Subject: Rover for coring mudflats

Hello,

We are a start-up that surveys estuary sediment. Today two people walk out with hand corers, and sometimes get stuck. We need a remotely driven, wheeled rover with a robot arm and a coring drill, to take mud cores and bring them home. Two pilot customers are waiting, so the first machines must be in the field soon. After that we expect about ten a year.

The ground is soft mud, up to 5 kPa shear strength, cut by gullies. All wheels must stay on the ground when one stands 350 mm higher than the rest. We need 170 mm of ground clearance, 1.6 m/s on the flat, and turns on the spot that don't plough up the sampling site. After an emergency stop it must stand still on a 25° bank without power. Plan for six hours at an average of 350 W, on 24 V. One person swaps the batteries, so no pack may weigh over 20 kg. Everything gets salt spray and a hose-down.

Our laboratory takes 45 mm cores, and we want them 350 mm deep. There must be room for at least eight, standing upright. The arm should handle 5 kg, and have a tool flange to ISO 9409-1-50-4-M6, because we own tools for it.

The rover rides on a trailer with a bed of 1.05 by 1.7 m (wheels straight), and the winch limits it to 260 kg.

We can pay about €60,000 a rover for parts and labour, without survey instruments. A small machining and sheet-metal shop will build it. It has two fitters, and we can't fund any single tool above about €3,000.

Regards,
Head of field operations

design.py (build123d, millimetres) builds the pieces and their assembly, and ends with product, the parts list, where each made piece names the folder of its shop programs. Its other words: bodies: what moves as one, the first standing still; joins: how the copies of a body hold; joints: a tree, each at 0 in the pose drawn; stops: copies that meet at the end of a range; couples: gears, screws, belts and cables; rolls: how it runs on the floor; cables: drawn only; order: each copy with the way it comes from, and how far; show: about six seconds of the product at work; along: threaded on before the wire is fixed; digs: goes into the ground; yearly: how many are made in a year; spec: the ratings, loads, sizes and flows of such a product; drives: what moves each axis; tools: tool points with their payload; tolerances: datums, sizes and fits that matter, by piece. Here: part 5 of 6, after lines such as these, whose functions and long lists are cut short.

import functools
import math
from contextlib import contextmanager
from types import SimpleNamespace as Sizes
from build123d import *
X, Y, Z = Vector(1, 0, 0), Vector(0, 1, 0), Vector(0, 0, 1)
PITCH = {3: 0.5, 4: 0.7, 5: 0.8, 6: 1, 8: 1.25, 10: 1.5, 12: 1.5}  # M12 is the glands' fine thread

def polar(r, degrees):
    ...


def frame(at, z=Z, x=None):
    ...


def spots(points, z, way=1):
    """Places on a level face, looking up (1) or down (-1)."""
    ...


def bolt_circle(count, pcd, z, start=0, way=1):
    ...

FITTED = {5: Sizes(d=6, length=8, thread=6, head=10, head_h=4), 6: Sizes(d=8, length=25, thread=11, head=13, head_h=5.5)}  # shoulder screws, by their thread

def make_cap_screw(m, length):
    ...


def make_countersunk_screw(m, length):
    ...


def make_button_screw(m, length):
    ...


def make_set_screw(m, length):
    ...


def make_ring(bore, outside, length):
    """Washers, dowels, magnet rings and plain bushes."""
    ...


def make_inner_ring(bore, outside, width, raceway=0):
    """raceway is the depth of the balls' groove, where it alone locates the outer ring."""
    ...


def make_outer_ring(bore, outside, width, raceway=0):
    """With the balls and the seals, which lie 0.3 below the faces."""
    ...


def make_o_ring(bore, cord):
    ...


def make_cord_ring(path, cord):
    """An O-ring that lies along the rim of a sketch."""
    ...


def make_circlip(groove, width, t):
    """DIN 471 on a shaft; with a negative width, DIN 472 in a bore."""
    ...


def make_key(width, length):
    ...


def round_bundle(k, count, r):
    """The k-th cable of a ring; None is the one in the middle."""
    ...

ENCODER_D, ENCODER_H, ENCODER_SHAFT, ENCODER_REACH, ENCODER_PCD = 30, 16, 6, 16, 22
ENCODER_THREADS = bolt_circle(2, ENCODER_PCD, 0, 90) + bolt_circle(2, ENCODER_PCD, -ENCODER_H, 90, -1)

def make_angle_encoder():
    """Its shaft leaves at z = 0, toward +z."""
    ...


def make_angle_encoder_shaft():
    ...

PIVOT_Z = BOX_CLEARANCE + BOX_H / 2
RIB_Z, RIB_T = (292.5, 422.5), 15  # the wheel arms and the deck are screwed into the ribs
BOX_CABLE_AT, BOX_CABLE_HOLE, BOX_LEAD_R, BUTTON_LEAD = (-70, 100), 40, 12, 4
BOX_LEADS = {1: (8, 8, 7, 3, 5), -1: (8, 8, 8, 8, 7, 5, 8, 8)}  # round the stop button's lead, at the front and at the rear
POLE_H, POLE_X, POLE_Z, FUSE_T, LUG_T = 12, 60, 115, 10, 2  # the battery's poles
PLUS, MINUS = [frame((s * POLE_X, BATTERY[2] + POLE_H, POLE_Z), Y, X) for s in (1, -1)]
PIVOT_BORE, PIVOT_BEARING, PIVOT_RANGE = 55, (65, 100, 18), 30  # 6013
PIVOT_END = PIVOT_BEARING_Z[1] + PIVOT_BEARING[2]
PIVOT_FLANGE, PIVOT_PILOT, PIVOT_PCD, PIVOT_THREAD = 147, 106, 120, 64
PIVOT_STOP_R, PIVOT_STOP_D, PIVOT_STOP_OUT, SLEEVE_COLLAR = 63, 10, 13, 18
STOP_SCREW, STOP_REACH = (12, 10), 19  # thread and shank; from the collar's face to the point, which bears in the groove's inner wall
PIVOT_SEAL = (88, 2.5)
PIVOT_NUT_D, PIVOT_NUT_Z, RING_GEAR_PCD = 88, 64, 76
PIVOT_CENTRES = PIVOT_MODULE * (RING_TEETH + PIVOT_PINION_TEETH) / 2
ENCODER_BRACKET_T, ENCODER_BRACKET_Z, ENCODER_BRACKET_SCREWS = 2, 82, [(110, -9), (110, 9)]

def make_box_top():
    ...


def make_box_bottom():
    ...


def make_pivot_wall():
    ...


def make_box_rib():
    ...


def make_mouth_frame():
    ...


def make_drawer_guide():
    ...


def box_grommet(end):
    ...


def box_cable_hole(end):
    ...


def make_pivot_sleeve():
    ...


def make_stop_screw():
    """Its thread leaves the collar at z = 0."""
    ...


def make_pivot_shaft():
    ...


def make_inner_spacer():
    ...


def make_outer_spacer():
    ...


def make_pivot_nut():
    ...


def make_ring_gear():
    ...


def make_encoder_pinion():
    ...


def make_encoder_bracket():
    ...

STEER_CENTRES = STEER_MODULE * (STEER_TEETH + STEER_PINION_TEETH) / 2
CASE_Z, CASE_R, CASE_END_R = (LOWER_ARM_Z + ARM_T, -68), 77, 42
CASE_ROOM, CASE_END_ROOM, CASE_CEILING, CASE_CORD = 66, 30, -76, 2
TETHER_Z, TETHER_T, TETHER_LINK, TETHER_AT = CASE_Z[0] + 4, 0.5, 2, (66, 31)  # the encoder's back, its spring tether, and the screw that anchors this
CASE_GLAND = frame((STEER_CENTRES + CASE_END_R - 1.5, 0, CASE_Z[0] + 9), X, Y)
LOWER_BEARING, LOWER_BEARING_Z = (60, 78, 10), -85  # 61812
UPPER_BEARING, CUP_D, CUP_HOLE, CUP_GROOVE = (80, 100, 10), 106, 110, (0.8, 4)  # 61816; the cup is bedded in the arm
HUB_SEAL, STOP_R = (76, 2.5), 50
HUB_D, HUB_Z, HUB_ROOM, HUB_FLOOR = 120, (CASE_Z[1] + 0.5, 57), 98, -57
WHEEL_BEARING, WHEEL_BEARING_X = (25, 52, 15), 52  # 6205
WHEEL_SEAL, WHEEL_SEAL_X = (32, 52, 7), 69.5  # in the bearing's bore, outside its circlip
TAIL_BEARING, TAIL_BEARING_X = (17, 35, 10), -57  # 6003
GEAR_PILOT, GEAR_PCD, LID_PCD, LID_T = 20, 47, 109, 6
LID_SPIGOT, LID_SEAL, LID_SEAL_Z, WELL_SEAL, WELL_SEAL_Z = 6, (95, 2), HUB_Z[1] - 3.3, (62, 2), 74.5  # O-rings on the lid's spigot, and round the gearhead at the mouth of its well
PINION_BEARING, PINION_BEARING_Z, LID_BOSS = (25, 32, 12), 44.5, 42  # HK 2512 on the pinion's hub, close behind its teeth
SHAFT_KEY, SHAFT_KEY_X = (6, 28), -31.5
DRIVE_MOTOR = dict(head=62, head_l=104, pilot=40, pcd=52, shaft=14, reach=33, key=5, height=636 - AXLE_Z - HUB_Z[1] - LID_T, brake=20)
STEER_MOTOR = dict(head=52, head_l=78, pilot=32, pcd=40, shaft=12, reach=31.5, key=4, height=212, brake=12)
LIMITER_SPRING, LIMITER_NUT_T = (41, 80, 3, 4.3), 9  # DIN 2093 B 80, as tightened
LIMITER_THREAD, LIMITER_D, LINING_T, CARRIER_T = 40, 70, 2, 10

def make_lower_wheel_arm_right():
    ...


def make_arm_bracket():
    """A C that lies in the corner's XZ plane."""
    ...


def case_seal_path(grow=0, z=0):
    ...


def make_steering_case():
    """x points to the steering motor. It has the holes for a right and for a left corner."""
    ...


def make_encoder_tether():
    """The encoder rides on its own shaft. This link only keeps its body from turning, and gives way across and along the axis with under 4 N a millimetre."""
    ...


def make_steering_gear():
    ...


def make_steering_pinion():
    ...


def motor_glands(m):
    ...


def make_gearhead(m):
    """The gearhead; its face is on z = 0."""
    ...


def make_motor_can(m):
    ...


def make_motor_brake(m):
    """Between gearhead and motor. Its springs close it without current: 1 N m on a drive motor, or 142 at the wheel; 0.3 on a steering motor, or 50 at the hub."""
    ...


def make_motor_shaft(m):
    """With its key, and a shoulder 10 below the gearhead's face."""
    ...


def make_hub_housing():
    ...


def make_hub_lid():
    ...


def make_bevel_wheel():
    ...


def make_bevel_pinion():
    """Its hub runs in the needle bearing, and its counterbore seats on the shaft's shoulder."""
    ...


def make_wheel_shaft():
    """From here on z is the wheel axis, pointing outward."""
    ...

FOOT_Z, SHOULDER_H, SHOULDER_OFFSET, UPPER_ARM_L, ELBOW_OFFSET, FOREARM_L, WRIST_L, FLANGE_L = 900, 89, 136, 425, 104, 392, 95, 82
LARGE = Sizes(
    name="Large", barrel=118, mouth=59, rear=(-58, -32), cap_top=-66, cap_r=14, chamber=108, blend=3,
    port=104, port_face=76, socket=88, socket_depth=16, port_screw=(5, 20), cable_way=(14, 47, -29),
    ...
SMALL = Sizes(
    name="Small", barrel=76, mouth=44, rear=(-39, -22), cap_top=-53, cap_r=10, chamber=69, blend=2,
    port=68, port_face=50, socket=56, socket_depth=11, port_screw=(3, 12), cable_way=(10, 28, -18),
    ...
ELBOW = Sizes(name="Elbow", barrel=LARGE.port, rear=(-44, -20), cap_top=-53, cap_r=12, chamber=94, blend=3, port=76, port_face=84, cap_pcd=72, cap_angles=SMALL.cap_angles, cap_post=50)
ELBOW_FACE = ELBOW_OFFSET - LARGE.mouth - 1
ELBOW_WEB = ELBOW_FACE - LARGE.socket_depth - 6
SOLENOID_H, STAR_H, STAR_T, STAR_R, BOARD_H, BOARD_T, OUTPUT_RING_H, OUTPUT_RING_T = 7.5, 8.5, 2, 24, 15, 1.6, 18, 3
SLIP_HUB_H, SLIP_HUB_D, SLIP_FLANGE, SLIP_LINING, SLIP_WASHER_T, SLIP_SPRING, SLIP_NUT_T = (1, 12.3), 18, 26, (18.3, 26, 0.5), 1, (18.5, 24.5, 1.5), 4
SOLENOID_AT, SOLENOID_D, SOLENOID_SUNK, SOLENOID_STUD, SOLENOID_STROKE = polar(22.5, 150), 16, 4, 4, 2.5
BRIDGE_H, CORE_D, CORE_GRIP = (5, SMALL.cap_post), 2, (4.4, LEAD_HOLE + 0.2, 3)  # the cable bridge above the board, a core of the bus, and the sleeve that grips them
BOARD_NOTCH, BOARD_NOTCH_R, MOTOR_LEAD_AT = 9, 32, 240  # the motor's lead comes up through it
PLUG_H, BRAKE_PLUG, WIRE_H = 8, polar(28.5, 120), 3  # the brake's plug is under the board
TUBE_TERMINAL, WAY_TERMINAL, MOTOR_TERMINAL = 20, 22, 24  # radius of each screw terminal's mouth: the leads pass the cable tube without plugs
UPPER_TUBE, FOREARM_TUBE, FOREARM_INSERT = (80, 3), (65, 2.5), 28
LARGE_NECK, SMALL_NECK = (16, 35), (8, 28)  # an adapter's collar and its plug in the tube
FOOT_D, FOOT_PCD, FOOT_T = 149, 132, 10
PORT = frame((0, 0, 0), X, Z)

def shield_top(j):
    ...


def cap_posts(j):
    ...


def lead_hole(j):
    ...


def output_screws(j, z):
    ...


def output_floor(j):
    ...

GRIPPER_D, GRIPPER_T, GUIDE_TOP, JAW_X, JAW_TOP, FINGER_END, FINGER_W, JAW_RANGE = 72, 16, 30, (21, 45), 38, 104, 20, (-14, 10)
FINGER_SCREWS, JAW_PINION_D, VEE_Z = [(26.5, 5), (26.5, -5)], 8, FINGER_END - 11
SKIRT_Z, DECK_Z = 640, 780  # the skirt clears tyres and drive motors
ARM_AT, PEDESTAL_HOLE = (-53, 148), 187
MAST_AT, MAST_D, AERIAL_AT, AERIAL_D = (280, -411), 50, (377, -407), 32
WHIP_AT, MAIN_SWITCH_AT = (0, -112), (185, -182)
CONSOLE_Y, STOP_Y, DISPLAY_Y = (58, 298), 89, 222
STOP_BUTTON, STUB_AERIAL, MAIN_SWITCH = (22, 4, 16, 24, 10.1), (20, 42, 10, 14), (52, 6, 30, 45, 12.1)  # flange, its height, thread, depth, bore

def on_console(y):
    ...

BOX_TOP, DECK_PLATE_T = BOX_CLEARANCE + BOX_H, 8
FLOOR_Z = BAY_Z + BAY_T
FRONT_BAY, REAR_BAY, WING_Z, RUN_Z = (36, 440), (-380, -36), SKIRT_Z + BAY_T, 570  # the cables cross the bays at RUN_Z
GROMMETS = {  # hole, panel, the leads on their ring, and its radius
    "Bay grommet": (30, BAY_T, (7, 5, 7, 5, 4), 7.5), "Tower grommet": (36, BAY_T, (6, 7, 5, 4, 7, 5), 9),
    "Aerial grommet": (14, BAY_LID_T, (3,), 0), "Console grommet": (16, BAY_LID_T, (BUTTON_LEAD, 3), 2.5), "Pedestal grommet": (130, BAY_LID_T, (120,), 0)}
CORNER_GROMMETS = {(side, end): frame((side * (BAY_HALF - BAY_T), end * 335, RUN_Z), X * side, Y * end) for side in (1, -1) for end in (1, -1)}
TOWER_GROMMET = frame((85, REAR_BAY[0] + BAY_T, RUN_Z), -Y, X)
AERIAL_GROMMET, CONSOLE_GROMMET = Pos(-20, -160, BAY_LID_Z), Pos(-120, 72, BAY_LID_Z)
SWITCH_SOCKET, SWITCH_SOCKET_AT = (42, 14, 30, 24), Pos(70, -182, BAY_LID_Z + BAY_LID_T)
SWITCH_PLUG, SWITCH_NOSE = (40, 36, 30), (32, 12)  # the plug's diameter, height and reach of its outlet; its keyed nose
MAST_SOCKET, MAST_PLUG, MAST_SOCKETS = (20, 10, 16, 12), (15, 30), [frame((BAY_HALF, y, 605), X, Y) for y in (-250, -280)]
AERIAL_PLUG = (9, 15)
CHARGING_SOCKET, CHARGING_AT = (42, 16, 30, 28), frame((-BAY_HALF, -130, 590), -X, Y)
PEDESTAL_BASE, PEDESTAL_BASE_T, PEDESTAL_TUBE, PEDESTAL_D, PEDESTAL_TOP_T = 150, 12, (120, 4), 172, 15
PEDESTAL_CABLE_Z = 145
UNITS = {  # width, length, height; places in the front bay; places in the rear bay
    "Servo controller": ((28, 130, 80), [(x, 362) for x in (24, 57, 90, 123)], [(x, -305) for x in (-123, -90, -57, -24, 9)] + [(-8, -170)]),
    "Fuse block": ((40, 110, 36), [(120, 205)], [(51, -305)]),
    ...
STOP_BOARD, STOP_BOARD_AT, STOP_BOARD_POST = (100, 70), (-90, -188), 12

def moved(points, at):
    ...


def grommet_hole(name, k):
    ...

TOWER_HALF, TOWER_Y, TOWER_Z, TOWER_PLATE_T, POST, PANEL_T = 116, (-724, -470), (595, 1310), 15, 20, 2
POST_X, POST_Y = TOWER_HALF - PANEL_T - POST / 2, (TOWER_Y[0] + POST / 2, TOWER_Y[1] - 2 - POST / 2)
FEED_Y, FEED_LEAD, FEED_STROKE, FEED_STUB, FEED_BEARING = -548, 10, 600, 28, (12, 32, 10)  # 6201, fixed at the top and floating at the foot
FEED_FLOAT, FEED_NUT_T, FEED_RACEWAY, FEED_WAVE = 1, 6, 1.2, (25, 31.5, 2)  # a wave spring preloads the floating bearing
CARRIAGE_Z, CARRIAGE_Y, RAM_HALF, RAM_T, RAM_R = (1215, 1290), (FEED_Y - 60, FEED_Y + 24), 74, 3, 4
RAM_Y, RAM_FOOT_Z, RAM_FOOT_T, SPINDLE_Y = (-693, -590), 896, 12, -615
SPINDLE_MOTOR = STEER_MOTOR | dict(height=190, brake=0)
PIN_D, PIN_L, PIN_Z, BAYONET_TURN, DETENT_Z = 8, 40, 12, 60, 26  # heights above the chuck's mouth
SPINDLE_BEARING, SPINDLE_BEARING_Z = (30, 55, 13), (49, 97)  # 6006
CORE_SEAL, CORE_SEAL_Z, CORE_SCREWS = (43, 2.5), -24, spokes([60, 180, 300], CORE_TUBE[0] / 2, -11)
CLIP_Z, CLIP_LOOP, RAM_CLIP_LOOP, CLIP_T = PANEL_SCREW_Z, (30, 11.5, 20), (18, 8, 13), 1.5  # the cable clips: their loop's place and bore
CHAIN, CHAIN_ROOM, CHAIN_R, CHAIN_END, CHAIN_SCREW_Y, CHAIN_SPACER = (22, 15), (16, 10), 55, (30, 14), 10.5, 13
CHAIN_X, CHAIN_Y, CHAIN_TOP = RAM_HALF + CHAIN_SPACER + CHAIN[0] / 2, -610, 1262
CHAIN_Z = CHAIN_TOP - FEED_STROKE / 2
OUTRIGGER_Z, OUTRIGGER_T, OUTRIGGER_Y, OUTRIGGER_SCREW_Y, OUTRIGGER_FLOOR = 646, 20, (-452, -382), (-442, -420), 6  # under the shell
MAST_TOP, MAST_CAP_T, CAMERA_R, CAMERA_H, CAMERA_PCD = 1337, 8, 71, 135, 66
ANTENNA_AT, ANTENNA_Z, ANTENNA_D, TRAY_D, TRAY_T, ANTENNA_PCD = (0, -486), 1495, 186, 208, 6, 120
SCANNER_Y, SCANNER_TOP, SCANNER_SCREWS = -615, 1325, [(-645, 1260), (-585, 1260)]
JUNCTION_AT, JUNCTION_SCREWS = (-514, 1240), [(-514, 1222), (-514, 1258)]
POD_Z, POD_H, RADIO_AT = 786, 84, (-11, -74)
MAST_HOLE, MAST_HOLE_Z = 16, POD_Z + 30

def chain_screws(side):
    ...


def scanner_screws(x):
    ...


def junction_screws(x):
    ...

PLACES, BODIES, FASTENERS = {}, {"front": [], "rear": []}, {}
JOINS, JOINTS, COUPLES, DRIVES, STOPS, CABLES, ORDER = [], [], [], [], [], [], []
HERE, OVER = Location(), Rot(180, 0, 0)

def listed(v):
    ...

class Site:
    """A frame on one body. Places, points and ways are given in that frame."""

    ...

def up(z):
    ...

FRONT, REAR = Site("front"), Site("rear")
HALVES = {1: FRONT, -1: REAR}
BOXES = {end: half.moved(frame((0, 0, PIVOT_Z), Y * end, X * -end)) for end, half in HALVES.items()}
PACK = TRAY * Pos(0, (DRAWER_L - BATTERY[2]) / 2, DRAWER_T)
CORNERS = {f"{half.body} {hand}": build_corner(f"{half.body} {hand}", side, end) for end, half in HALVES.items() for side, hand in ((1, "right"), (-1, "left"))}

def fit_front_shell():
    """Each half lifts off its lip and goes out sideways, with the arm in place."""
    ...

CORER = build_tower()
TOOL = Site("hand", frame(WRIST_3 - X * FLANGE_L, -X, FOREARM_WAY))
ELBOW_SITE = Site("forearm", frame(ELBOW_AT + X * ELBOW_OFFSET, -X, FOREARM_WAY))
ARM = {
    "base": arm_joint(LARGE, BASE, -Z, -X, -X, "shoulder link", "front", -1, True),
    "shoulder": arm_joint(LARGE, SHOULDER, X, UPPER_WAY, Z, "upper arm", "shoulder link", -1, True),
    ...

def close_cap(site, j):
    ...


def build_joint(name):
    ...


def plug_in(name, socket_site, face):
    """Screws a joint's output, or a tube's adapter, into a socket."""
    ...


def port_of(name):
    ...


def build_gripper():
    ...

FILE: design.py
def build_arm():
    foot = FRONT.moved(frame((*ARM_AT, FOOT_Z), Z, X))
    foot.put("Arm foot", HERE, Z * 20)
    foot.screws("Cap", 8, 25, bolt_circle(4, FOOT_PCD, FOOT_T, 45))
    with foot.group("base and shoulder", Z * 30):
        build_joint("base")
        with port_of("base").group("shoulder joint", Z * 30):
            build_joint("shoulder")
        plug_in("shoulder", port_of("base"), LARGE.port_face)
    plug_in("base", foot, SHOULDER_H - LARGE.mouth - 1)
    with port_of("shoulder").group("upper arm", Z * 30):
        with port_of("elbow").group("elbow joint"):
            build_joint("elbow")
        with port_of("elbow").group("upper arm tube", Z * 30):
            pipe = port_of("elbow").put("Upper arm tube", up(LARGE.port_face + LARGE_NECK[0]))
            for name in ("elbow", "shoulder"):
                port_of(name).put("Large tube adapter", up(LARGE.port_face), Z * -50, glue=pipe)
        plug_in("elbow", port_of("elbow"), LARGE.port_face)
    plug_in("shoulder", port_of("shoulder"), LARGE.port_face)
    with ELBOW_SITE.group("forearm", Z * -30):
        elbow = ELBOW_SITE.put("Elbow housing")
        ELBOW_SITE.put_each(f"Standoff {ELBOW.cap_post}", spots(cap_posts(ELBOW), ELBOW_WEB, -1), 70)
        close_cap(ELBOW_SITE, ELBOW)
        pipe = ELBOW_SITE.moved(PORT).put("Forearm tube", up(ELBOW.port_face - FOREARM_INSERT), Z * 40, glue=elbow)
        port_of("wrist 1").put("Small tube adapter", up(SMALL.port_face), Z * -40, glue=pipe)
        with port_of("wrist 1").group("wrists", Z * -30):
            build_joint("wrist 1")
            with port_of("wrist 2").group("wrists 2 and 3", Z * -30):
                build_joint("wrist 2")
                with port_of("wrist 3").group("wrist 3", Z * -30):
                    build_joint("wrist 3")
                    TOOL.put("Tool flange", HERE, Z * 30)
                    plug_in("wrist 3", TOOL.moved(OVER), FLANGE_L - SMALL.mouth - 1)
                plug_in("wrist 2", port_of("wrist 3"), SMALL.port_face)
            plug_in("wrist 1", port_of("wrist 2"), SMALL.port_face)
        plug_in("wrist 1", port_of("wrist 1"), SMALL.port_face)
    plug_in("elbow", ELBOW_SITE, ELBOW_FACE)
    build_gripper()


BEARING_NAMES = {LARGE.front_bearing: 6806, LARGE.rear_bearing: 6804, SMALL.front_bearing: 6803}
build_arm()
fit_front_shell()


# ---------------------------------------------------------------- Cables
RED, SHEATH, SIGNAL, ORANGE = "red PVC", "black PVC", "grey PVC", "orange PVC"


def cable(d, finish, *stations):
    through = []
    for before, (body, p, way), after in zip(stations[:1] + stations, stations, stations[1:] + stations[-1:]):
        through.append([body, p, way or listed((Vector(after[1]) - Vector(before[1])).normalized())])
    CABLES.append({"d": d, "finish": finish, "through": through})


def backward(stations):
    return [[body, p, way and [-c for c in way]] for body, p, way in reversed(stations)]


def plug(unit, end, k, copy=0):
    """Leaves the k-th plug from the middle of a unit in a bay."""
    (_, _, h), *bays = UNITS[unit]
    x, y = bays[end < 0][copy]
    return [HALVES[end].via(x, y + 16 * k, FLOOR_Z + h, Z)]


def terminal(x, y):
    """Leaves a terminal of the stop board."""
    return [REAR.via(STOP_BOARD_AT[0] + x, STOP_BOARD_AT[1] + y, FLOOR_Z + STOP_BOARD_POST + BOARD_T + 8, Z)]


def link(d, finish, start, finish_at, lift=0):
    """A cable over the units, between two runs that each begin at their plug."""
    body, a, b = start[-1][0], Vector(start[-1][1]), Vector(finish_at[-1][1])
    middle = (a + b) / 2
    cable(d, finish, *start, [body, listed((middle.X, middle.Y, max(a.Z, b.Z, RUN_Z - 30) + 30 + lift)), None], *backward(finish_at))


def out_of_box(end, k):
    """Up through the grommet in a box's top."""
    x, y = moved([round_bundle(k, len(BOX_LEADS[end]), BOX_LEAD_R)], box_cable_hole(end))[0]
    return [HALVES[end].via(x, y, z, Z) for z in (BOX_TOP - 12, FLOOR_Z + 8)]


def through_grommet(half, name, place, k):
    """From outside into a bay."""
    return [half.moved(place).via(*grommet_hole(name, k), z, -Z) for z in (8, -6)]


def through_pivot(k):
    """From the front box into the rear one, and on up into the rear bay."""
    x, z = round_bundle(k, 6, 13)
    return [FRONT.via(x, 72, PIVOT_Z + z, -Y), REAR.via(x, -58, PIVOT_Z + z, -Y), *out_of_box(-1, k)]


def battery_lead(end, s):
    """From a pole (1 is plus) once round the room behind the drawer, which can so come right out."""
    box, z = BOXES[end], 116 + 6 * s
    start = box.moved(PACK * PLUS).via(9, 0, FUSE_T + 4, X) if s > 0 else box.moved(PACK * MINUS).via(-9, 0, 1, -X)
    loop = [box.via(s * 104, 5, z + 4, -Y), box.via(s * 62, -66, z, X * -s), box.via(-s * 62, -66, z, X * -s), box.via(-s * 98, -22, z - 2, Y)]
    return [start, *loop] + [box.via(-s * 52, 20, z - 4, X * s)] * (end > 0 or s < 0)


def from_main_switch(k):
    """A lead of the main switch, where it leaves its socket under the lid."""
    return [REAR.moved(SWITCH_SOCKET_AT).via(*round_bundle(k, 3, 7), -SWITCH_SOCKET[3], -Z)]


def wire_supply():
    for k, (finish, s) in enumerate(((RED, 1), (SHEATH, -1))):
        for i, run in enumerate((battery_lead(1, s) + through_pivot(k), battery_lead(-1, s) + out_of_box(-1, 6 + k))):
            if s > 0:
                cable(8, finish, *run, REAR.via(0, -130 - 12 * i, 530), *backward(from_main_switch(1 + i)))
            else:
                link(8, finish, run, plug("Fuse block", -1, 1.5 - i))
        link(8, finish, plug("Fuse block", 1, -1.5 + k) + [FRONT.via(95, 150 + 12 * k, 520)] + backward(out_of_box(1, k)) + through_pivot(2 + k), plug("Fuse block", -1, -0.5), 12 * k)
    for k in range(3):
        x, y = round_bundle(k, 3, 6)
        cable(8, RED, REAR.via(*moved([(x, y)], MAIN_SWITCH_AT)[0], DECK_Z - MAIN_SWITCH[3], -Z), REAR.moved(SWITCH_SOCKET_AT).via(SWITCH_PLUG[2], y, SWITCH_SOCKET[1] + SWITCH_PLUG[1] / 2 - x, -X))
    cable(8, RED, *from_main_switch(0), *backward(plug("Main contactor", -1, 1)))
    link(8, RED, plug("Main contactor", -1, 0), plug("Fuse block", -1, -1.5), 20)
    link(3, SHEATH, plug("Main contactor", -1, -1), terminal(30, -27))
    link(8, RED, plug("Main contactor", -1, 1), plug("Fuse block", -1, -1.5), 35)  # the bus that stays live after a stop, for the next three
    link(3, RED, plug("Fuse block", -1, -1.5), terminal(-30, -27), 10)
    link(5, RED, plug("Fuse block", -1, -1.5), plug("Computer", -1, -3.5), 15)
    link(8, RED, plug("Fuse block", -1, 0.5), [REAR.moved(CHARGING_AT).via(0, 0, -CHARGING_SOCKET[3], -Z)], -30)
    link(4, SHEATH, terminal(0, 27), plug("Computer", -1, -1.5))
    link(9, RED, plug("Fuse block", 1, 1.5), plug("Arm converter", 1, -2))
    link(7, ORANGE, plug("Arm converter", 1, 2), plug("Arm controller", 1, -1))
    link(7, ORANGE, plug("Shunt regulator", 1, 0), plug("Arm controller", 1, 2), 25)
    link(8, RED, plug("Drive shunt", -1, 0), plug("Fuse block", -1, -0.5), 25)
    link(5, RED, terminal(-2, -27), plug("Servo controller", -1, -2, 5))  # enables and brake supply, on from drive to drive
    link(5, RED, plug("Servo controller", 1, 2) + [FRONT.via(50, 300, 600), FRONT.via(60, 160, 560)] + backward(out_of_box(1, 4)) + through_pivot(5), terminal(2, -27), 10)
    link(3, RED, plug("Servo controller", 1, 2), plug("Arm controller", 1, 3))
    for end in HALVES:
        count = len(UNITS["Servo controller"][1 + (end < 0)])
        for i in range(count):
            link(8, RED, plug("Fuse block", end, 0.5 * end), plug("Servo controller", end, -2 * end, i), 5 * i)
            if i:
                link(3, SIGNAL, plug("Servo controller", end, -end, i - 1), plug("Servo controller", end, -end, i))
                link(5, RED, plug("Servo controller", end, 2 * end, i - 1), plug("Servo controller", end, 2 * end, i))
    link(3, SIGNAL, plug("Computer", -1, -3.5), plug("Servo controller", -1, 1, 5))
    link(3, SIGNAL, plug("Arm controller", 1, 1), plug("Servo controller", 1, -1))
    link(3, SIGNAL, plug("Inertial unit", -1, 0), plug("Computer", -1, 3.5), 20)
    link(7, SIGNAL, plug("Arm controller", 1, -3) + [FRONT.via(25, 215, 580)] + backward(out_of_box(1, 2)) + through_pivot(4), plug("Computer", -1, 2.5))
    encoder = BOXES[1].via(PIVOT_CENTRES, 0, ENCODER_BRACKET_Z + ENCODER_H, Z)
    link(3, SIGNAL, [encoder, BOXES[1].via(0, 45, 122), *out_of_box(1, 3)], plug("Arm controller", 1, 0), 30)
    console = [through_grommet(FRONT, "Console grommet", CONSOLE_GROMMET, k) for k in (0, 1)]
    display = [FRONT.moved(on_console(DISPLAY_Y)).via(0, 0, -10, -Z), FRONT.via(-360, DISPLAY_Y, 690), FRONT.via(-190, 135, 690), *console[1]]
    cable(3, SIGNAL, *display, FRONT.via(-130, ARM_AT[1], 590, Y), FRONT.via(-110, 300, 580), *backward(plug("Arm controller", 1, 4)))
    button = [FRONT.moved(on_console(STOP_Y)).via(0, 0, -STOP_BUTTON[3], -Z), FRONT.via(-330, STOP_Y + 55, 690, X), FRONT.via(-190, 120, 690), *console[0], FRONT.via(-40, 66, 580, X)]
    link(BUTTON_LEAD, RED, button + backward(out_of_box(1, None)) + through_pivot(None), terminal(25, 27))


def gland_end(site, place):
    return site.moved(place).via(0, 0, 22, Z)


def wire_corner(c):
    """Power and sensor leads of both motors and the encoder's lead run into the bay; those of the drive hang in a loop."""
    half, first = HALVES[c.end], 0 if c.side < 0 else 2
    drive_motor, steering_motor = c.hub.moved(up(HUB_Z[1] + LID_T) * Rot(0, 0, 180)), c.case.moved(Pos(STEER_CENTRES, 0, CASE_Z[1]))
    runs = [(7 - 2 * i, [gland_end(drive_motor, g), half.via(c.side * 208, c.end * (452 + 12 * i), 475, Y * -c.end)], 0, 1 + i) for i, g in enumerate(motor_glands(DRIVE_MOTOR))]
    runs += [(7 - 2 * i, [gland_end(steering_motor, g)], 1, 1 + i) for i, g in enumerate(motor_glands(STEER_MOTOR))]
    runs.append((4, [c.case.via(ENCODER_D / 2, 0, TETHER_Z + 2.5, X), c.case.via(STEER_CENTRES - 5, -15, CASE_Z[0] + 4, X), c.case.via(STEER_CENTRES + 22, -3, CASE_Z[0] + 6), gland_end(c.case, CASE_GLAND),
                     half.via(c.side * 180, c.end * 335, 255, Z), half.via(c.side * 172, c.end * RIB_Z[0], PIVOT_Z, Y * -c.end), half.via(c.side * 176, c.end * 258, 350, Z), half.via(c.side * 180, c.end * 265, 440)], 1, 0))
    for k, (d, run, motor, socket_k) in enumerate(runs):
        wall = through_grommet(half, "Bay grommet", CORNER_GROMMETS[c.side, c.end], k)
        link(d, ORANGE if d == 7 else SIGNAL, run + wall, plug("Servo controller", c.end, socket_k * c.end, first + motor), 4 * k - 20)


def wire_tower():
    def riser(k, top):
        """From a height on the front right post down through its clips, and into the bay."""
        clipped = moved([round_bundle(k, 6, 6.3)], (POST_X - POST / 2 - CLIP_LOOP[1], POST_Y[1] + CLIP_LOOP[0]))[0]
        return [REAR.via(*clipped, height, -Z) for height in (top, 625)] + through_grommet(REAR, "Tower grommet", TOWER_GROMMET, k)

    def in_chain(x):
        return [Site("chain loop").via(x, CHAIN_Y + y, CHAIN_Z + z, (0, -z, y)) for y, z in (polar(CHAIN_R, a) for a in range(180, 361, 45))]

    cable(CHAIN[1], SHEATH, Site("ram").via(CHAIN_X, CHAIN_Y - CHAIN_R, CHAIN_TOP, -Z), in_chain(CHAIN_X)[0])
    cable(CHAIN[1], SHEATH, in_chain(CHAIN_X)[-1], REAR.via(CHAIN_X, CHAIN_Y + CHAIN_R, CHAIN_Z + 1, Z))
    junction = (TOWER_HALF + 15, JUNCTION_AT[0], JUNCTION_AT[1] - 30)
    link(6, SIGNAL, [REAR.via(*junction, -Z), REAR.via(junction[0], -470, 1140)] + riser(0, 1080), plug("Computer", -1, 0.5))
    cable(5, SIGNAL, REAR.via(junction[0], junction[1] - 12, junction[2], -Z), REAR.via(junction[0], -552, 1178, -Y), REAR.via(junction[0], -578, SCANNER_TOP - 122, Z))
    link(4, SHEATH, [REAR.via(0, ANTENNA_AT[1] + 40, ANTENNA_Z + z, -Z) for z in (TRAY_T, -20)] + riser(3, 1350), plug("Computer", -1, 1.5))
    ram, motor = Site("ram"), Site("ram", Pos(0, SPINDLE_Y, RAM_FOOT_Z + RAM_FOOT_T))
    for i, (d, finish) in enumerate(((7, ORANGE), (5, SIGNAL))):  # each motor's power and sensor lead
        feed_motor = [REAR.via(15.5, FEED_Y + 15.5, 1420 + 15 * i, (1, 1, 0)), REAR.via(55, -500, 1400 + 15 * i)]
        link(d, finish, feed_motor + riser(1 + i, 1330), plug("Servo controller", -1, -1 + i, 4))
        gland, x, y, lane = gland_end(motor, motor_glands(SPINDLE_MOTOR)[1 - i]), RAM_HALF + RAM_CLIP_LOOP[1], SPINDLE_Y - 0.3 - 6.2 * i, CHAIN_X - 3.5 + 7.5 * i
        top, bow = CHAIN_TOP + CHAIN_END[1], Vector(lane - x, CHAIN_Y - CHAIN_R - y)
        loop = [gland, ram.via(x, SPINDLE_Y - 5 * i, gland[1][2] + x - gland[1][0], Z), ram.via(x, y, 1150, Z), ram.via(x, y, top, Z), ram.via(*(Vector(x, y, top + bow.length / 2) + bow / 2), bow)]
        loop += [ram.via(lane, CHAIN_Y - CHAIN_R, top, -Z), *in_chain(lane), REAR.via(lane, CHAIN_Y + CHAIN_R, CHAIN_Z + 40, Z), REAR.via(81 + 7 * i, -497, 1065, Y)]
        link(d, finish, loop + riser(4 + i, 1035), plug("Servo controller", -1, -1 + i, 5))
    for k, end in enumerate(([REAR.via(*MAST_AT, MAST_TOP + MAST_CAP_T, Z)], [REAR.via(MAST_AT[0], MAST_AT[1] - 25, MAST_HOLE_Z, -Y), REAR.via(MAST_AT[0] - 12, MAST_AT[1] - 62, POD_Z + POD_H - 35, Z)])):
        x = MAST_AT[0] - 8 + 8 * k
        run = [REAR.via(228 - 8 * k, -315, 605, -Y), REAR.via(x - 35, -385 - 6 * k, 605), REAR.via(x, MAST_AT[1], OUTRIGGER_Z - 6, Z), REAR.via(x, MAST_AT[1], POD_Z - 10, Z)]
        wall = REAR.moved(MAST_SOCKETS[k])
        cable(5, SIGNAL, wall.via(0, 0, MAST_SOCKET[1] + MAST_PLUG[1], Z), *run, *end)
        link(5, SIGNAL, [wall.via(0, 0, -MAST_SOCKET[3], -Z)], plug("Computer", -1, -2.5 + 2 * k), -40)
    cable(4, SHEATH, REAR.via(*AERIAL_AT, OUTRIGGER_Z, -Z), REAR.via(335, -398, 612, -X), REAR.via(MAST_AT[0] + 8, MAST_AT[1], OUTRIGGER_Z - 6, Z), REAR.via(MAST_AT[0] + 8, MAST_AT[1], POD_Z - 10, Z),
          REAR.via(MAST_AT[0], MAST_AT[1] - 25, MAST_HOLE_Z, -Y), REAR.via(MAST_AT[0] - 20, MAST_AT[1] - 70, POD_Z + POD_H - 35, Z))
    cable(3, SHEATH, REAR.via(*WHIP_AT, DECK_Z - STUB_AERIAL[3] - AERIAL_PLUG[1], -Z), *through_grommet(REAR, "Aerial grommet", AERIAL_GROMMET, 0), *backward(plug("Computer", -1, 3.5)))


def wire_z(a):
    """Where the wires leave the terminals on a drive board."""
    return shield_top(a.j) - BOARD_H - BOARD_T - WIRE_H


def from_board_through_tube(a, k):
    """The k-th core, from its terminal in a bow to the cable bridge, and straight on along the tube."""
    (x, y), z, r, pole = polar(0.58 * CORE_D, 210 - 120 * k), wire_z(a), 3 * CORE_D, 3.5 * (k - 1)
    return [a.site.via(pole, TUBE_TERMINAL, z, -Y), a.site.via(pole, TUBE_TERMINAL - r - 1, z - r, -Z), a.site.via((x + pole) / 2, (y + TUBE_TERMINAL - r - 1) / 2, z - 2 * r - 0.5, (x - pole, -2 * r, 0)),
            a.site.via(x, y, z - r, Z), a.output.via(*(a.output.at.inverse() * a.site.at * Pos(x, y, output_floor(a.j))).position, Z)]


def from_board_through_port(a, k):
    x, y, z = a.j.cable_way[1] + 3.5, (CORE_D + 0.2) * (k - 1), wire_z(a)
    return [a.site.via(WAY_TERMINAL, y, z, X), a.site.via(x, y, z + min(x - WAY_TERMINAL, 20), Z), a.site.via(x, y, a.j.shield_seat, Z), a.site.via(x + 14, y, 0, X)]


def wire_arm():
    """From board to board run two loose, fine-stranded PTFE cores of 1.5 mm2 for 48 V and a thin twisted pair for RS-485. They fill 4.3 of the tube's 8 mm,
    and a full turn of a joint winds them round each other and takes up 0.3 mm of their slack. The motors' leads are three cores of 1 mm2 side by side."""
    base, shoulder, elbow, *wrists = ARM.values()
    pedestal = FRONT.moved(Pos(*ARM_AT, FLOOR_Z + PEDESTAL_BASE_T + PEDESTAL_CABLE_Z))
    for k, finish in enumerate(("red plastic", "black plastic", "grey plastic")):
        x = CORE_D * (1 - k)
        for run in (from_board_through_tube(base, k) + [pedestal.via(x, 0, 60, -Z), pedestal.via(x, PEDESTAL_TUBE[0] / 2, 0, Y)] + backward(plug("Arm controller", 1, -4)),
                    from_board_through_port(base, k) + backward(from_board_through_tube(shoulder, k)),
                    from_board_through_port(shoulder, k) + backward(from_board_through_port(elbow, k)),
                    from_board_through_tube(elbow, k) + [ELBOW_SITE.via(30, x, 0, X)] + backward(from_board_through_port(wrists[0], k)),
                    *[from_board_through_tube(a, k) + backward(from_board_through_port(b, k)) for a, b in zip(wrists, wrists[1:])],
                    from_board_through_tube(wrists[2], k) + [TOOL.via(x, 0, -4, Z)]):
            cable(CORE_D, finish, *run)
    for a in ARM.values():
        top, (x, y) = shield_top(a.j), lead_hole(a.j)
        under, rise = top - BOARD_H + PLUG_H, BOARD_NOTCH_R - 1.5
        cable(2, RED, a.site.via(x, y, a.j.stack[0] - a.j.windings, -Z), a.site.via(x, y, top, -Z), a.site.via(*polar(rise, MOTOR_LEAD_AT), wire_z(a) + rise - MOTOR_TERMINAL, -Z),
              a.site.via(*polar(MOTOR_TERMINAL, MOTOR_LEAD_AT), wire_z(a), (*polar(-1, MOTOR_LEAD_AT), 0)))
        out = (Vector(BRAKE_PLUG) - Vector(SOLENOID_AT)).normalized()
        cable(1, SHEATH, a.site.via(*(Vector(*SOLENOID_AT, top - 1.5) + out * SOLENOID_D / 2), out), a.site.via(*BRAKE_PLUG, under, -Z))


wire_supply()
for built in CORNERS.values():
    wire_corner(built)
wire_tower()
wire_arm()


# ---------------------------------------------------------------- What each piece is
def threads(places, d, depth, pitch=None, male=False):
    return [{"male": male, "d": d, "pitch": pitch or PITCH[d], "from": listed(p.position), "to": listed((p * up(-depth)).position)} for p in places]


def made(material, finish, *names, **more):
    return {name: {"folder": name.lower().replace(" ", "_"), "material": material, "finish": finish} | more for name in names}


def bought(what, finish, material, grams=None, **more):
    return {"bought": what, "finish": finish, "material": material} | ({"grams": grams} if grams else {}) | more


def gear_motor_pieces(name, m, what, grams):
    return {f"{name} gearhead": bought(what, "black paint", "steel", grams[0], threads=threads(bolt_circle(4, m["pcd"], 0, 45, -1), 5, 10)),
            f"{name} motor": bought(what, "aluminium", "aluminium", grams[1], threads=threads(motor_glands(m), 12, 9)),
            f"{name} motor shaft": bought(what, "steel", "steel", grams[2], threads=threads(spots([(0, 0)], -m["reach"], -1), m["key"], 12))}


def joint_pieces(j, motor, reducer, grams):
    return {f"{j.name} stator": bought(motor, "copper", "copper", grams[0]), f"{j.name} rotor": bought(motor, "blackened steel", "steel", grams[1]),
            f"{j.name} flexspline": bought(reducer, "steel", "steel", grams[2]), f"{j.name} wave generator": bought(reducer, "steel", "steel", grams[4]),
            f"{j.name} circular spline": bought(reducer, "steel", "steel", grams[3], threads=threads(output_screws(j, j.output_z), j.output_screw[0], j.output_thread)),
            f"{j.name} O-ring": o_ring(*j.seal)}


def o_ring(bore, cord):
    return bought(f"ORING {bore}x{cord}", "black rubber", "rubber NBR")


# Pieces made of aluminium and not painted are anodised, with bearing seats, pilots and threads masked
ALLOY, STRONG, SHEET, EXTRUDED = "aluminium 6061-T6", "aluminium 7075-T6", "aluminium 5052-H32", "aluminium 6063-T6"
GEAR_STEEL, STAINLESS = "alloy steel 42CrMo4", "stainless steel 304"
WHITE, LIGHT, GREY, DARK, BLACK, BLUE = "#f4f4f2", "#c4c4c6", "#8c8c8e", "#48484a", "#161616", "#9fd0ee"
BEARINGS = {6013: (PIVOT_BEARING, 440), 61812: (LOWER_BEARING, 105), 61816: (UPPER_BEARING, 150), 6205: (WHEEL_BEARING, 128), 6003: (TAIL_BEARING, 39),
            6201: (FEED_BEARING, 37), 6006: (SPINDLE_BEARING, 116), 6806: (LARGE.front_bearing, 26), 6804: (LARGE.rear_bearing, 18), 6803: (SMALL.front_bearing, 8)}
STANDOFFS = (SMALL.cap_post, STOP_BOARD_POST, BOARD_H, LARGE.cap_post, ELBOW.cap_post)
PANEL_NUTS = {8: (0.8, 11, 4), 10: (1, 14, 3), 16: (1, 20, 4), 30: (1.5, 36, 6)}  # pitch, across flats, height
BEVEL_SET = "straight bevel gear set 2:1, module 2.5, case-hardened"
WHEEL_DRIVE = "brushless gear motor 24 V 250 W, planetary 71:1, with Hall sensors, encoder and two-disc spring-applied brake 24 V 8 W, 1 N m"
STEERING_DRIVE = "brushless gear motor 24 V 150 W, planetary 66:1, 45 N m peak, with Hall sensors, encoder and spring-applied brake 24 V 4 W, 0.3 N m"
ENCODER, GRIPPER = "absolute single-turn angle encoder 30 mm, 5 V, SSI", "parallel gripper 48 V 235 N: servo actuator of 50 W across the tool, with worm gearbox and rack set"
BALL_SCREW, FEED_MOTOR = "ball screw 16 x 10 with flanged nut", "hollow-shaft gear motor 24 V 90 W, 20:1, 1.5 N m, with encoder and brake"
SOLENOID = "low-profile solenoid 16 x 11.5, 72 ohms, 2 W lasting at 12 V, 32 W for 30 ms at 48 V, spring-out hardened 4 mm pin, M4 stud"
PLUNGER, STOP, SWITCH = "locking index plunger M10 x 1, 5 mm pin, with rest position", "emergency stop switch, 16 mm hole, latching red head 30, 2 NC", "battery main switch 48 V 150 A, 30 mm"
POWER_CONNECTOR, MAST_CONNECTOR = "bayonet connector 3 x 120 A, IP67: touch-safe panel socket M30, angled plug", "M12 connector, 8 poles, IP67: panel socket M16, cable plug"
WHIP = "stub aerial 2.4 GHz, M10 panel mount, with its SMA plug"
CABLE_CHAIN = "cable chain 16 x 10 inside, bend radius 55, 470 long, with two side-mounted ends"

UNIT_KINDS = {
    "Servo controller": ("brushless servo controller 24 V, 25 A lasting, 70 A peak, CAN, safe torque off input, brake output with its own supply terminal", 330),
    "Fuse block": ("blade fuse block 32 V 100 A, two buses of 6 ways, with minus bar", 220),
    "Arm converter": ("DC converter 24 V to 48 V, 1000 W", 1100),
    "Arm controller": ("arm controller 48 V with safety input, RS-485 and 24 V tool output", 2400),
    "Shunt regulator": ("shunt regulator 48 V with brake resistor, cuts in at 53 V, 50 W lasting, 600 W peak", 250),
    "Drive shunt": ("shunt regulator 24 V with brake resistor, cuts in at 30 V, 50 W lasting, 900 W for 3 s", 280),
    "Inertial unit": ("inertial unit 5 V, USB", 60),
    "Computer": ("fanless industrial computer 24 V 40 W, CAN, Ethernet, satellite receiver", 1500),
    "Main contactor": ("DC contactor 200 A, coil 24 V 3 W, with 100 A main fuse", 600),
}

PIECES = (
    made(SHEET, f"{DARK} paint", "Box top", "Box bottom")
    | made(ALLOY, f"{DARK} paint", "Pivot wall", "Box rib", "Mouth frame", "End cover", "Pedestal base", "Pedestal tube", "Pedestal top", "Tower tie")
    | made(STRONG, f"{DARK} paint", "Pivot sleeve")
    | made(STRONG, f"{DARK} paint", "Pivot shaft", threads=threads([up(PIVOT_NUT_Z - 2)], PIVOT_THREAD, PIVOT_NUT_Z - PIVOT_END - 4, 2, True))
    | made(STRONG, "aluminium", "Pivot nut", threads=threads([up(PIVOT_NUT_Z)], PIVOT_THREAD, PIVOT_NUT_Z - PIVOT_END, 2))
    | made(STRONG, "aluminium", "Inner spacer", "Outer spacer", "Ring gear", "Arm bracket", "Steering case", "Lock block", "Hub housing", "Hub lid", "Bearing cup",
           "Large output flange", "Small output flange", "Tool flange")
    | made(ALLOY, "aluminium", "Upper wheel arm right", "Upper wheel arm left", "Lower wheel arm right", "Lower wheel arm left", "Front deck plate", "Rear deck plate",
           "Large end shield", "Small end shield", "Arm foot", "Carriage", "Outrigger", "Antenna post", "Mast cap", "Mast foot", "Bay beam", "Wheel backing ring")
    | made(ALLOY, f"{GREY} paint", "Wheel centre", "Tower plate", "Tower floor", "Tower yoke", "Gripper finger", "Camera mast")
    | made(ALLOY, f"{LIGHT} paint", "Tower cheek", "Tower brace", "Nose clip")
    | made(ALLOY, f"{WHITE} paint", "Antenna tray")
    | made(ALLOY, f"{BLACK} paint", "Front post", "Rear post", "Ram foot", "Spindle housing", "Core head")
    | made(ALLOY, f"{DARK} paint", "Large tube adapter", "Small tube adapter")
    | made(EXTRUDED, "#e2e2e4 paint", "Upper arm tube", "Forearm tube")
    | made(EXTRUDED, f"{GREY} paint", "Rim")
    | made(SHEET, f"{GREY} paint", "Wheel disc", "Scanner lid")
    | made(SHEET, "aluminium", "Drawer", "Encoder bracket", "Front bay", "Rear bay", "Bay corner", "Front lid", "Pedestal lid", "Rear lid", "Fuse hatch")
    | made(SHEET, f"{BLACK} paint", "Tower panel", "Door panel", "Ram")
    | made("aluminium A356", f"{DARK} paint", "Large housing", "Small housing", "Elbow housing")
    | made(GEAR_STEEL, "blackened steel", "Steering gear", "Steering pinion", "Wheel shaft", "Large rotor shaft", "Small rotor shaft")
    | made(GEAR_STEEL, "blackened steel", "Slip hub", threads=threads([up(STAR_H - 1)], SLIP_HUB_D, STAR_H - 1 - SLIP_HUB_H[0], 1, True))
    | made(GEAR_STEEL, "zinc steel", "Limiter hub", "Clutch cap")
    | made(GEAR_STEEL, "blackened steel", "Stop screw", threads=threads([up(3)], STOP_SCREW[0], 8, male=True))
    | made(STAINLESS, "stainless steel", "Pressure plate", "Wheel carrier", "Encoder tether", "Brake star", "Slip washer", "Large cable tube", "Small cable tube", "Chuck", "Core tube", "Cutting shoe")
    | made("hardened shaft steel", "chrome", "Guide rod")
    | made("acetal (POM)", f"{LIGHT} plastic", "Drawer guide")
    | made("brass C360", "brass", "Encoder pinion")
    | made("ASA", f"{WHITE} plastic", "Front shell right", "Front shell left", "Rear shell")
    | made("ASA", f"{DARK} plastic", "Nose panel")
    | made("PA12", f"{BLUE} plastic", "Large cap", "Small cap", "Elbow cap")
    | made("PA12", f"{LIGHT} plastic", "Display hood", "Pedestal collar", "Tube socket")
    | made("PA12", f"{GREY} plastic", "Radio pod")
    | made("PA12", f"{BLACK} plastic", "Scanner hood", "Cable bridge")
    | made("PA12", f"{WHITE} plastic", "Bin frame")
    | made("PA12", f"{DARK} plastic", "Sample bin")
    | made("foam", "black foam", "Large gasket", "Small gasket", "Elbow gasket", "Battery pad", "Front bay gasket", "Rear bay gasket", "Hatch gasket")
    | made("FR4", "green", "Drive board", "Stop board")
    | gear_motor_pieces("Drive", DRIVE_MOTOR, WHEEL_DRIVE, (1450, 1150, 85))
    | {"Drive brake": bought(WHEEL_DRIVE, "aluminium", "steel", 285), "Steering brake": bought(STEERING_DRIVE, "aluminium", "steel", 120)}
    | gear_motor_pieces("Steering", STEER_MOTOR, STEERING_DRIVE, (700, 900, 65))
    | gear_motor_pieces("Spindle", SPINDLE_MOTOR, "brushless gear motor 24 V 150 W, planetary 113:1, with Hall sensors", (700, 880, 65))
    | joint_pieces(LARGE, "frameless motor 85 x 18, 48 V, 1.8 N m", "strain wave reducer size 25, 100:1, with crossed roller bearing", (450, 170, 640, 520, 200))
    | joint_pieces(SMALL, "frameless motor 50 x 8, 48 V, 0.25 N m", "strain wave reducer size 14, 100:1, with crossed roller bearing", (70, 25, 200, 160, 45))
    | {f"Bearing {n} {ring} ring": bought(f"deep groove ball bearing {n}-2RS, {d} x {outside} x {width}", "steel", "steel", round(grams * share))
       for n, ((d, outside, width), grams) in BEARINGS.items() for ring, share in (("inner", 0.3), ("outer", 0.7))}
    | {f"Standoff {length}": bought(f"hexagon standoff M3 x {length}, male and female", "brass", "brass", threads=threads([up(length)], 3, 6.5) + threads([HERE], 3, 6, male=True))
       for length in STANDOFFS}
    | {f"Panel nut M{m}": bought(f"panel nut M{m} x {pitch}", "brass", "brass", threads=threads([up(h)], m, h, pitch)) for m, (pitch, _, h) in PANEL_NUTS.items()}
    | {name: bought(what, "aluminium", "aluminium", grams) for name, (what, grams) in UNIT_KINDS.items()}
    | {"Gripper jaw": bought(GRIPPER, f"{GREY} paint", "steel", 50, threads=threads(spots(FINGER_SCREWS, JAW_TOP), 4, 7)), "Gripper pinion": bought(GRIPPER, "steel", "steel", 5)}
    | {name: bought(f"slit sealing grommet for {' + '.join(map(str, leads))} mm, hole {hole}, panel {panel:g}", "black rubber", "rubber EPDM") for name, (hole, panel, leads, _) in GROMMETS.items()}
    | {f"Fitted screw M{m}": bought(f"shoulder screw {s.d} f9 x {s.length}, M{m} x {s.thread}, thread lock", "stainless steel", "stainless steel", threads=threads([up(-s.length)], m, s.thread, male=True))
       for m, s in FITTED.items()}
    | FASTENERS
    | {
        "Clinch nut M4": {"bought": "CLINCH M4"},
        "Clinch nut M5": {"bought": "CLINCH M5"},
        "Bonding nut": bought("bonding nut M5 on a 20 mm plate", "stainless steel", "stainless steel", threads=threads([up(7)], 5, 7)),
        "Cable gland": {"bought": "GLAND M12", "finish": "nickel"},
        "Pivot stop pin": bought("hardened dowel ISO 8734 10 m6 x 28", "steel", "hardened steel"),
        "Tool dowel": {"bought": "ISO2338 6x16"},
        "Pivot O-ring": o_ring(*PIVOT_SEAL),
        "Hub O-ring": o_ring(*HUB_SEAL),
        "Lid O-ring": o_ring(*LID_SEAL),
        "Well O-ring": o_ring(*WELL_SEAL),
        "Cover O-ring": bought("O-ring cord 2 mm, 767 long, spliced", "black rubber", "rubber NBR"),
        "Case O-ring": bought("O-ring cord 2 mm, 507 long, spliced", "black rubber", "rubber NBR"),
        "Cup bedding": bought("poured epoxy resin, chocking grade", "grey plastic", "resin"),
        "Pinion bearing": bought("drawn cup needle roller bearing HK 2512, 25 x 32 x 12", "steel", "steel", 21),
        "Front box grommet": bought("sealing grommet for 6 leads, hole 40, panel 3", "black rubber", "rubber"),
        "Rear box grommet": bought("sealing grommet for 9 leads, hole 40, panel 3", "black rubber", "rubber"),
        "Cable clip": bought("rubber-lined P-clip 20 x 12", "stainless steel", "stainless steel"),
        "Cable lug": bought("cable lug 16 mm2, M6", "tin", "copper"),
        "Plus lug": bought("cable lug 16 mm2, M10", "tin", "copper"),
        "Pole fuse": bought("bolt-through battery fuse 58 V 60 A", "black plastic", "PA6", 12),
        "Pole bush": bought("insulating shoulder bush 8.2 x 10 x 11, flange 18 x 2", "dark brown plastic", "phenolic laminate"),
        "Pole washer": {"bought": "ISO7089 M8", "finish": "stainless steel"},
        "Plus boot": bought("pole boot for an M8 cap screw", "red rubber", "rubber"),
        "Minus boot": bought("pole boot for an M6 cap screw", "black rubber", "rubber"),
        "Charging socket": bought("charging socket 24 V 30 A, two poles, keyed, with sealing cap, M30", "black plastic", "PA6", 45, threads=threads([HERE], 30, CHARGING_SOCKET[3], 1.5, True)),
        "Tyre valve": bought("threaded valve stem TR4, 8 mm", "nickel", "brass", threads=threads([HERE], 8, 31, 0.8, True)),
        "Vent valve": bought("barbed insert check valve 10 x 11, opens at 10 mbar", "white plastic", "acetal (POM)"),
        "Right lid seal": bought("rubber H-section for 1.5 mm sheet, 151 long", "black rubber", "rubber EPDM"),
        "Left lid seal": bought("rubber H-section for 1.5 mm sheet, 45 long", "black rubber", "rubber EPDM"),
        "Beam spacer": bought("aluminium spacer 4.3 x 10 x 5", "aluminium", "aluminium"),
        "Buffer ring": bought("rubber buffer ring 20 x 34 x 20", "black rubber", "rubber"),
        "Shaft circlip 30": bought("shaft circlip DIN 471 30 x 1.5, groove 28.6 x 1.6", "blackened steel", "spring steel", flexible=True),
        "Shaft circlip 25": bought("shaft circlip DIN 471 25 x 1.2, groove 23.9 x 1.3", "blackened steel", "spring steel", flexible=True),
        "Shaft circlip 17": bought("shaft circlip DIN 471 17 x 1, groove 16.2 x 1.1", "blackened steel", "spring steel", flexible=True),
        "Bore circlip 52": bought("bore circlip DIN 472 52 x 2, groove 55 x 2.15", "blackened steel", "spring steel", flexible=True),
        "Wheel shaft key": bought("parallel key DIN 6885 A 6 x 6 x 28", "steel", "steel"),
        "Wheel seal": bought("rotary shaft seal 32 x 52 x 7 with dust lip", "black rubber", "rubber NBR"),
        "Shaft washer M4": bought("large washer 4.3 x 20 x 1.5", "stainless steel", "stainless steel"),
        "Shaft washer M5": bought("large washer 5.3 x 20 x 1.5", "stainless steel", "stainless steel"),
        "Hub washer": bought("large washer 8.4 x 38 x 3", "stainless steel", "stainless steel"),
        "Friction lining": bought("friction lining ring 70 x 41 x 2", "dark brown plastic", "phenolic laminate"),
        "Plate lining": bought("friction lining ring 88 x 68 x 2", "dark brown plastic", "phenolic laminate"),
        "Disc spring": bought("Belleville spring 80 x 41 x 3, 5.3 high when free, 7150 N as tightened", "blackened steel", "spring steel"),
        "Limiter nut": bought("self-locking slotted nut KM 8, M40 x 1.5", "steel", "steel", threads=threads([up(LIMITER_NUT_T)], LIMITER_THREAD, LIMITER_NUT_T, 1.5)),
        "Bevel wheel": bought(BEVEL_SET + ", wheel of 32 teeth", "steel", "case-hardened steel"),
        "Bevel pinion": bought(BEVEL_SET + ", pinion of 16 teeth, hub ground to 25 h6", "steel", "case-hardened steel"),
        "Tyre": bought("off-road tyre 70/100-19 with tube, 150 kg", "#3a3a3a rubber", "rubber", 2900),
        "Lock plunger": bought(PLUNGER, "stainless steel", "stainless steel", 15, threads=threads([HERE], 10, 16, 1, True)),
        "Lock plunger pin": bought(PLUNGER, "black plastic", "stainless steel", 10),
        "Angle encoder": bought(ENCODER, "black paint", "aluminium", 35, threads=threads(ENCODER_THREADS, 3, 7)),
        "Angle encoder shaft": bought(ENCODER, "stainless steel", "stainless steel", 5),
        "Battery": bought("lithium iron phosphate battery 24 V 60 Ah, with protection board and thermistor", "#26303a plastic", "ABS", 16000,
                          threads=threads([PLUS], 8, POLE_H) + threads([MINUS], 6, POLE_H)),
        "Brake solenoid": bought(SOLENOID, "zinc steel", "steel", threads=threads([up(-SOLENOID_SUNK)], 4, SOLENOID_STUD, male=True)),
        "Brake solenoid pin": bought(SOLENOID, "steel", "steel"),
        "Lead grommet": bought("rubber sleeve grommet, hole 6.5, bore 4.5", "black rubber", "rubber"),
        "Mast grommet": bought("rubber sleeve grommet, hole 16, bore 12", "black rubber", "rubber"),
        "Code disc": bought("reflective code disc 26 x 15 x 1, 865 lines and an index", "chrome", "glass"),
        "Slip nut": bought("thin lock nut M18 x 1, thread lock", "steel", "steel", threads=threads([up(SLIP_NUT_T)], SLIP_HUB_D, SLIP_NUT_T, 1)),
        "Slip lining": bought("friction lining ring 26 x 18.3 x 0.5", "dark brown plastic", "phenolic laminate"),
        "Large slip spring": bought("nested wave spring 24.5 x 18.5, three turns of 0.3, 2.8 high when free, 205 N as fitted", "blackened steel", "spring steel"),
        "Small slip spring": bought("wave spring 24.5 x 18.5 x 0.25, 2.8 high when free, 38 N as fitted", "blackened steel", "spring steel"),
        "Large bearing spring": bought("nested wave spring 41.5 x 35, two turns of 0.45, 3.6 high when free, 150 N as fitted", "blackened steel", "spring steel"),
        "Small bearing spring": bought("wave spring 25.6 x 21.4 x 0.4, 2.6 high when free, 70 N as fitted", "blackened steel", "spring steel"),
        "Tube bush": bought("flanged plain bush 10 x 12 x 4, flange 15", "grey plastic", "PA6"),
        "Tube liner": bought("push-in cable bush, hole 8, bore 6.3", "black plastic", "PA6"),
        "Core grip": bought("rubber sleeve grommet, hole 6.5, 3 long, grips a bundle of 4.3", "black rubber", "rubber"),
        "Washer M3": {"bought": "ISO7089 M3", "finish": "stainless steel"},
        "Output magnet ring": bought("ring magnet 20 x 10 x 3, magnetised across", "nickel", "neodymium"),
        "Gripper": bought(GRIPPER, f"{DARK} paint", "aluminium", 600),
        "Ball screw": bought(BALL_SCREW, "steel", "steel", 1050, threads=threads([up(TOWER_Z[1] + TOWER_PLATE_T + FEED_NUT_T + 1)], FEED_BEARING[0], FEED_NUT_T + 2, 1, True)),
        "Ball nut": bought(BALL_SCREW, "steel", "steel", 200),
        "Linear bush": bought("plain linear bush 20 x 28 x 30, aluminium with PTFE liner", "aluminium", "aluminium", 22),
        "Feed motor": bought(FEED_MOTOR, "black paint", "aluminium", 950),
        "Feed motor output": bought(FEED_MOTOR, "steel", "steel", 40),
        "Wave spring": bought("wave spring 31.5 x 25 x 0.35, 3.5 high when free, 60 N as fitted", "blackened steel", "spring steel"),
        "Feed screw nut": bought("self-locking thin nut M12 x 1", "steel", "steel", threads=threads([up(FEED_NUT_T)], FEED_BEARING[0], FEED_NUT_T, 1)),
        "Bayonet pin": {"bought": f"ISO2338 {PIN_D}x{PIN_L}", "finish": "stainless steel"},
        "Ball plunger": bought("stainless spring plunger M6 x 14 with a 3.5 ball, 10 N, thread lock", "stainless steel", "stainless steel", threads=threads([up(14)], 6, 14, male=True)),
        "Core O-ring": o_ring(*CORE_SEAL),
        "Stop button": bought(STOP, f"{LIGHT} plastic", "PA6", 15, threads=threads([HERE], 16, STOP_BUTTON[3], 1, True)),
        "Stop button head": bought(STOP, "#c00808 plastic", "PA6", 6),
        "Main switch": bought(SWITCH, f"{LIGHT} plastic", "PA6", 130, threads=threads([HERE], 30, MAIN_SWITCH[3], 1.5, True)),
        "Main switch knob": bought(SWITCH, "black plastic", "PA6", 12),
        "Stub aerial": bought(WHIP, "black plastic", "ABS", 25, threads=threads([HERE], 10, STUB_AERIAL[3], 1, True)),
        "Aerial plug": bought(WHIP, "brass", "brass", 4),
        "Switch socket": bought(POWER_CONNECTOR, "black plastic", "PA6", 70, threads=threads([HERE], 30, SWITCH_SOCKET[3], 1.5, True)),
        "Switch plug": bought(POWER_CONNECTOR, "black plastic", "PA6", 90),
        "Mast socket": bought(MAST_CONNECTOR, "nickel", "brass", 20, threads=threads([HERE], 16, MAST_SOCKET[3], 1, True)),
        "Mast plug": bought(MAST_CONNECTOR, "black plastic", "PA6", 15),
        "Chain end": bought(CABLE_CHAIN, "black plastic", "PA6", 10, threads=threads(chain_screws(1), 4, CHAIN[0])),
        "Chain bend": bought(CABLE_CHAIN, "black plastic", "PA6", 90),
        "Chain spacer": bought("aluminium spacer 4.3 x 10 x 13", "aluminium", "aluminium"),
        "Ram clip": bought("rubber-lined P-clip 13 x 12", "stainless steel", "stainless steel"),
        "Display": bought("sealed display module 5 V, 140 x 50, self-adhesive", "#101050 plastic", "PC", 70),
        "Radio": bought("radio modem 24 V 6 W, Ethernet", "aluminium", "aluminium", 180),
        "Aerial": bought("collinear aerial 868 MHz, 32 x 1480, M10 stud", f"{DARK} plastic", "PA6-GF30", 800, threads=threads([HERE], 10, OUTRIGGER_T, male=True)),
        "Panoramic camera": bought("panoramic camera 24 V 13 W, five lenses", "#282828 paint", "aluminium", 2400, threads=threads(bolt_circle(3, CAMERA_PCD, 0, 0, -1), 4, 9)),
        "Satellite antenna": bought("satellite positioning antenna 186 mm, 5 V", f"{WHITE} plastic", "ASA", 520, threads=threads(bolt_circle(3, ANTENNA_PCD, 0, 0, -1), 5, 9)),
        "Laser scanner": bought("laser scanner 24 V 12 W, 270 degrees, Ethernet", "#202020 paint", "aluminium", 1100, threads=threads(scanner_screws(3) + spots([(23, 0)], -5), 5, 9)),
        "Junction box": bought("sensor junction box 24 V, IP67", f"{GREY} plastic", "PA6", 90, threads=threads(junction_screws(0), 4, 9)),
    }
)


def copies(name, piece):
    return [place * piece for place in PLACES[name]]


if __name__ == "__main__":
    assembly = Compound(children=[
        *copies("Box bottom", make_box_bottom()),  # Box bottom
        *copies("Box rib", make_box_rib()),  # Box rib
        *copies("Pivot wall", make_pivot_wall()),  # Pivot wall
        *copies("Mouth frame", make_mouth_frame()),  # Mouth frame
        *copies("Box top", make_box_top()),  # Box top
        *copies("Drawer guide", make_drawer_guide()),  # Drawer guide
        *copies("Countersunk screw M5x20", make_countersunk_screw(5, 20)),  # Countersunk screw M5x20
        *copies("Front box grommet", box_grommet(1)),  # Front box grommet
        *copies("Pivot sleeve", make_pivot_sleeve()),  # Pivot sleeve
        *copies("Bearing 6013 outer ring", make_outer_ring(*BEARINGS[6013][0])),  # Bearing 6013 outer ring
        *copies("Bearing 6013 inner ring", make_inner_ring(*BEARINGS[6013][0])),  # Bearing 6013 inner ring
        *copies("Outer spacer", make_outer_spacer()),  # Outer spacer
        *copies("Inner spacer", make_inner_spacer()),  # Inner spacer
        *copies("Stop screw", make_stop_screw()),  # Stop screw
        *copies("Cap screw M8x35", make_cap_screw(8, 35)),  # Cap screw M8x35
        *copies("Rear box grommet", box_grommet(-1)),  # Rear box grommet
        *copies("Pivot shaft", make_pivot_shaft()),  # Pivot shaft
        *copies("Pivot stop pin", make_ring(0, PIVOT_STOP_D + 0.015, 28)),  # Pivot stop pin
        *copies("Pivot O-ring", make_o_ring(*PIVOT_SEAL)),  # Pivot O-ring
        *copies("Pivot nut", make_pivot_nut()),  # Pivot nut
        *copies("Ring gear", make_ring_gear()),  # Ring gear
        *copies("Cap screw M5x14", make_cap_screw(5, 14)),  # Cap screw M5x14
        *copies("Encoder bracket", make_encoder_bracket()),  # Encoder bracket
        *copies("Angle encoder", make_angle_encoder()),  # Angle encoder
        *copies("Angle encoder shaft", make_angle_encoder_shaft()),  # Angle encoder shaft
        *copies("Cap screw M3x8", make_cap_screw(3, 8)),  # Cap screw M3x8
        *copies("Encoder pinion", make_encoder_pinion()),  # Encoder pinion
        *copies("Cap screw M6x10", make_cap_screw(6, 10)),  # Cap screw M6x10
        *copies("Arm bracket", make_arm_bracket()),  # Arm bracket
        *copies("Cap screw M8x40", make_cap_screw(8, 40)),  # Cap screw M8x40
        *copies("Steering case", make_steering_case()),  # Steering case
        *copies("Bearing 61812 outer ring", make_outer_ring(*BEARINGS[61812][0])),  # Bearing 61812 outer ring
        *copies("Bearing 61812 inner ring", make_inner_ring(*BEARINGS[61812][0])),  # Bearing 61812 inner ring
        *copies("Hub O-ring", make_o_ring(*HUB_SEAL)),  # Hub O-ring
        *copies("Cap screw M5x8", make_cap_screw(5, 8)),  # Cap screw M5x8
        *copies("Hub housing", make_hub_housing()),  # Hub housing
        *copies("Bearing 6003 outer ring", make_outer_ring(*BEARINGS[6003][0])),  # Bearing 6003 outer ring
        *copies("Bearing 6003 inner ring", make_inner_ring(*BEARINGS[6003][0])),  # Bearing 6003 inner ring
        *copies("Bevel wheel", make_bevel_wheel()),  # Bevel wheel
        *copies("Wheel shaft", make_wheel_shaft()),  # Wheel shaft
        *copies("Bearing 6205 outer ring", make_outer_ring(*BEARINGS[6205][0])),  # Bearing 6205 outer ring
        *copies("Bearing 6205 inner ring", make_inner_ring(*BEARINGS[6205][0])),  # Bearing 6205 inner ring
        *copies("Shaft circlip 25", make_circlip(23.9, 3, 1.2)),  # Shaft circlip 25
        *copies("Wheel shaft key", make_key(*SHAFT_KEY)),  # Wheel shaft key
        *copies("Bore circlip 52", make_circlip(55, -4.2, 2)),  # Bore circlip 52
        *copies("Wheel seal", make_ring(*WHEEL_SEAL)),  # Wheel seal
        *copies("Shaft circlip 17", make_circlip(16.2, 2.3, 1)),  # Shaft circlip 17
        *copies("Hub lid", make_hub_lid()),  # Hub lid
        *copies("Pinion bearing", make_ring(*PINION_BEARING)),  # Pinion bearing
        *copies("Lid O-ring", make_o_ring(*LID_SEAL)),  # Lid O-ring
        *copies("Well O-ring", make_o_ring(*WELL_SEAL)),  # Well O-ring
        *copies("Drive gearhead", make_gearhead(DRIVE_MOTOR)),  # Drive gearhead
        *copies("Drive motor", make_motor_can(DRIVE_MOTOR)),  # Drive motor
        *copies("Drive motor shaft", make_motor_shaft(DRIVE_MOTOR)),  # Drive motor shaft
        *copies("Drive brake", make_motor_brake(DRIVE_MOTOR)),  # Drive brake
        *copies("Bevel pinion", make_bevel_pinion()),  # Bevel pinion
        *copies("Shaft washer M5", make_ring(5.3, 20, 1.5)),  # Shaft washer M5
        *copies("Countersunk screw M4x16", make_countersunk_screw(4, 16)),  # Countersunk screw M4x16
        *copies("Steering gear", make_steering_gear()),  # Steering gear
        *copies("Set screw M3x6", make_set_screw(3, 6)),  # Set screw M3x6
        *copies("Cap screw M6x20", make_cap_screw(6, 20)),  # Cap screw M6x20
        *copies("Steering gearhead", make_gearhead(STEER_MOTOR)),  # Steering gearhead
        *copies("Steering motor", make_motor_can(STEER_MOTOR)),  # Steering motor
        *copies("Steering motor shaft", make_motor_shaft(STEER_MOTOR)),  # Steering motor shaft
        *copies("Steering brake", make_motor_brake(STEER_MOTOR)),  # Steering brake
        *copies("Steering pinion", make_steering_pinion()),  # Steering pinion
        *copies("Shaft washer M4", make_ring(4.3, 20, 1.5)),  # Shaft washer M4
        *copies("Case O-ring", make_cord_ring(case_seal_path(), CASE_CORD)),  # Case O-ring
        *copies("Encoder tether", make_encoder_tether()),  # Encoder tether
        *copies("Button screw M3x6", make_button_screw(3, 6)),  # Button screw M3x6
        *copies("Lower wheel arm right", make_lower_wheel_arm_right()),  # Lower wheel arm right
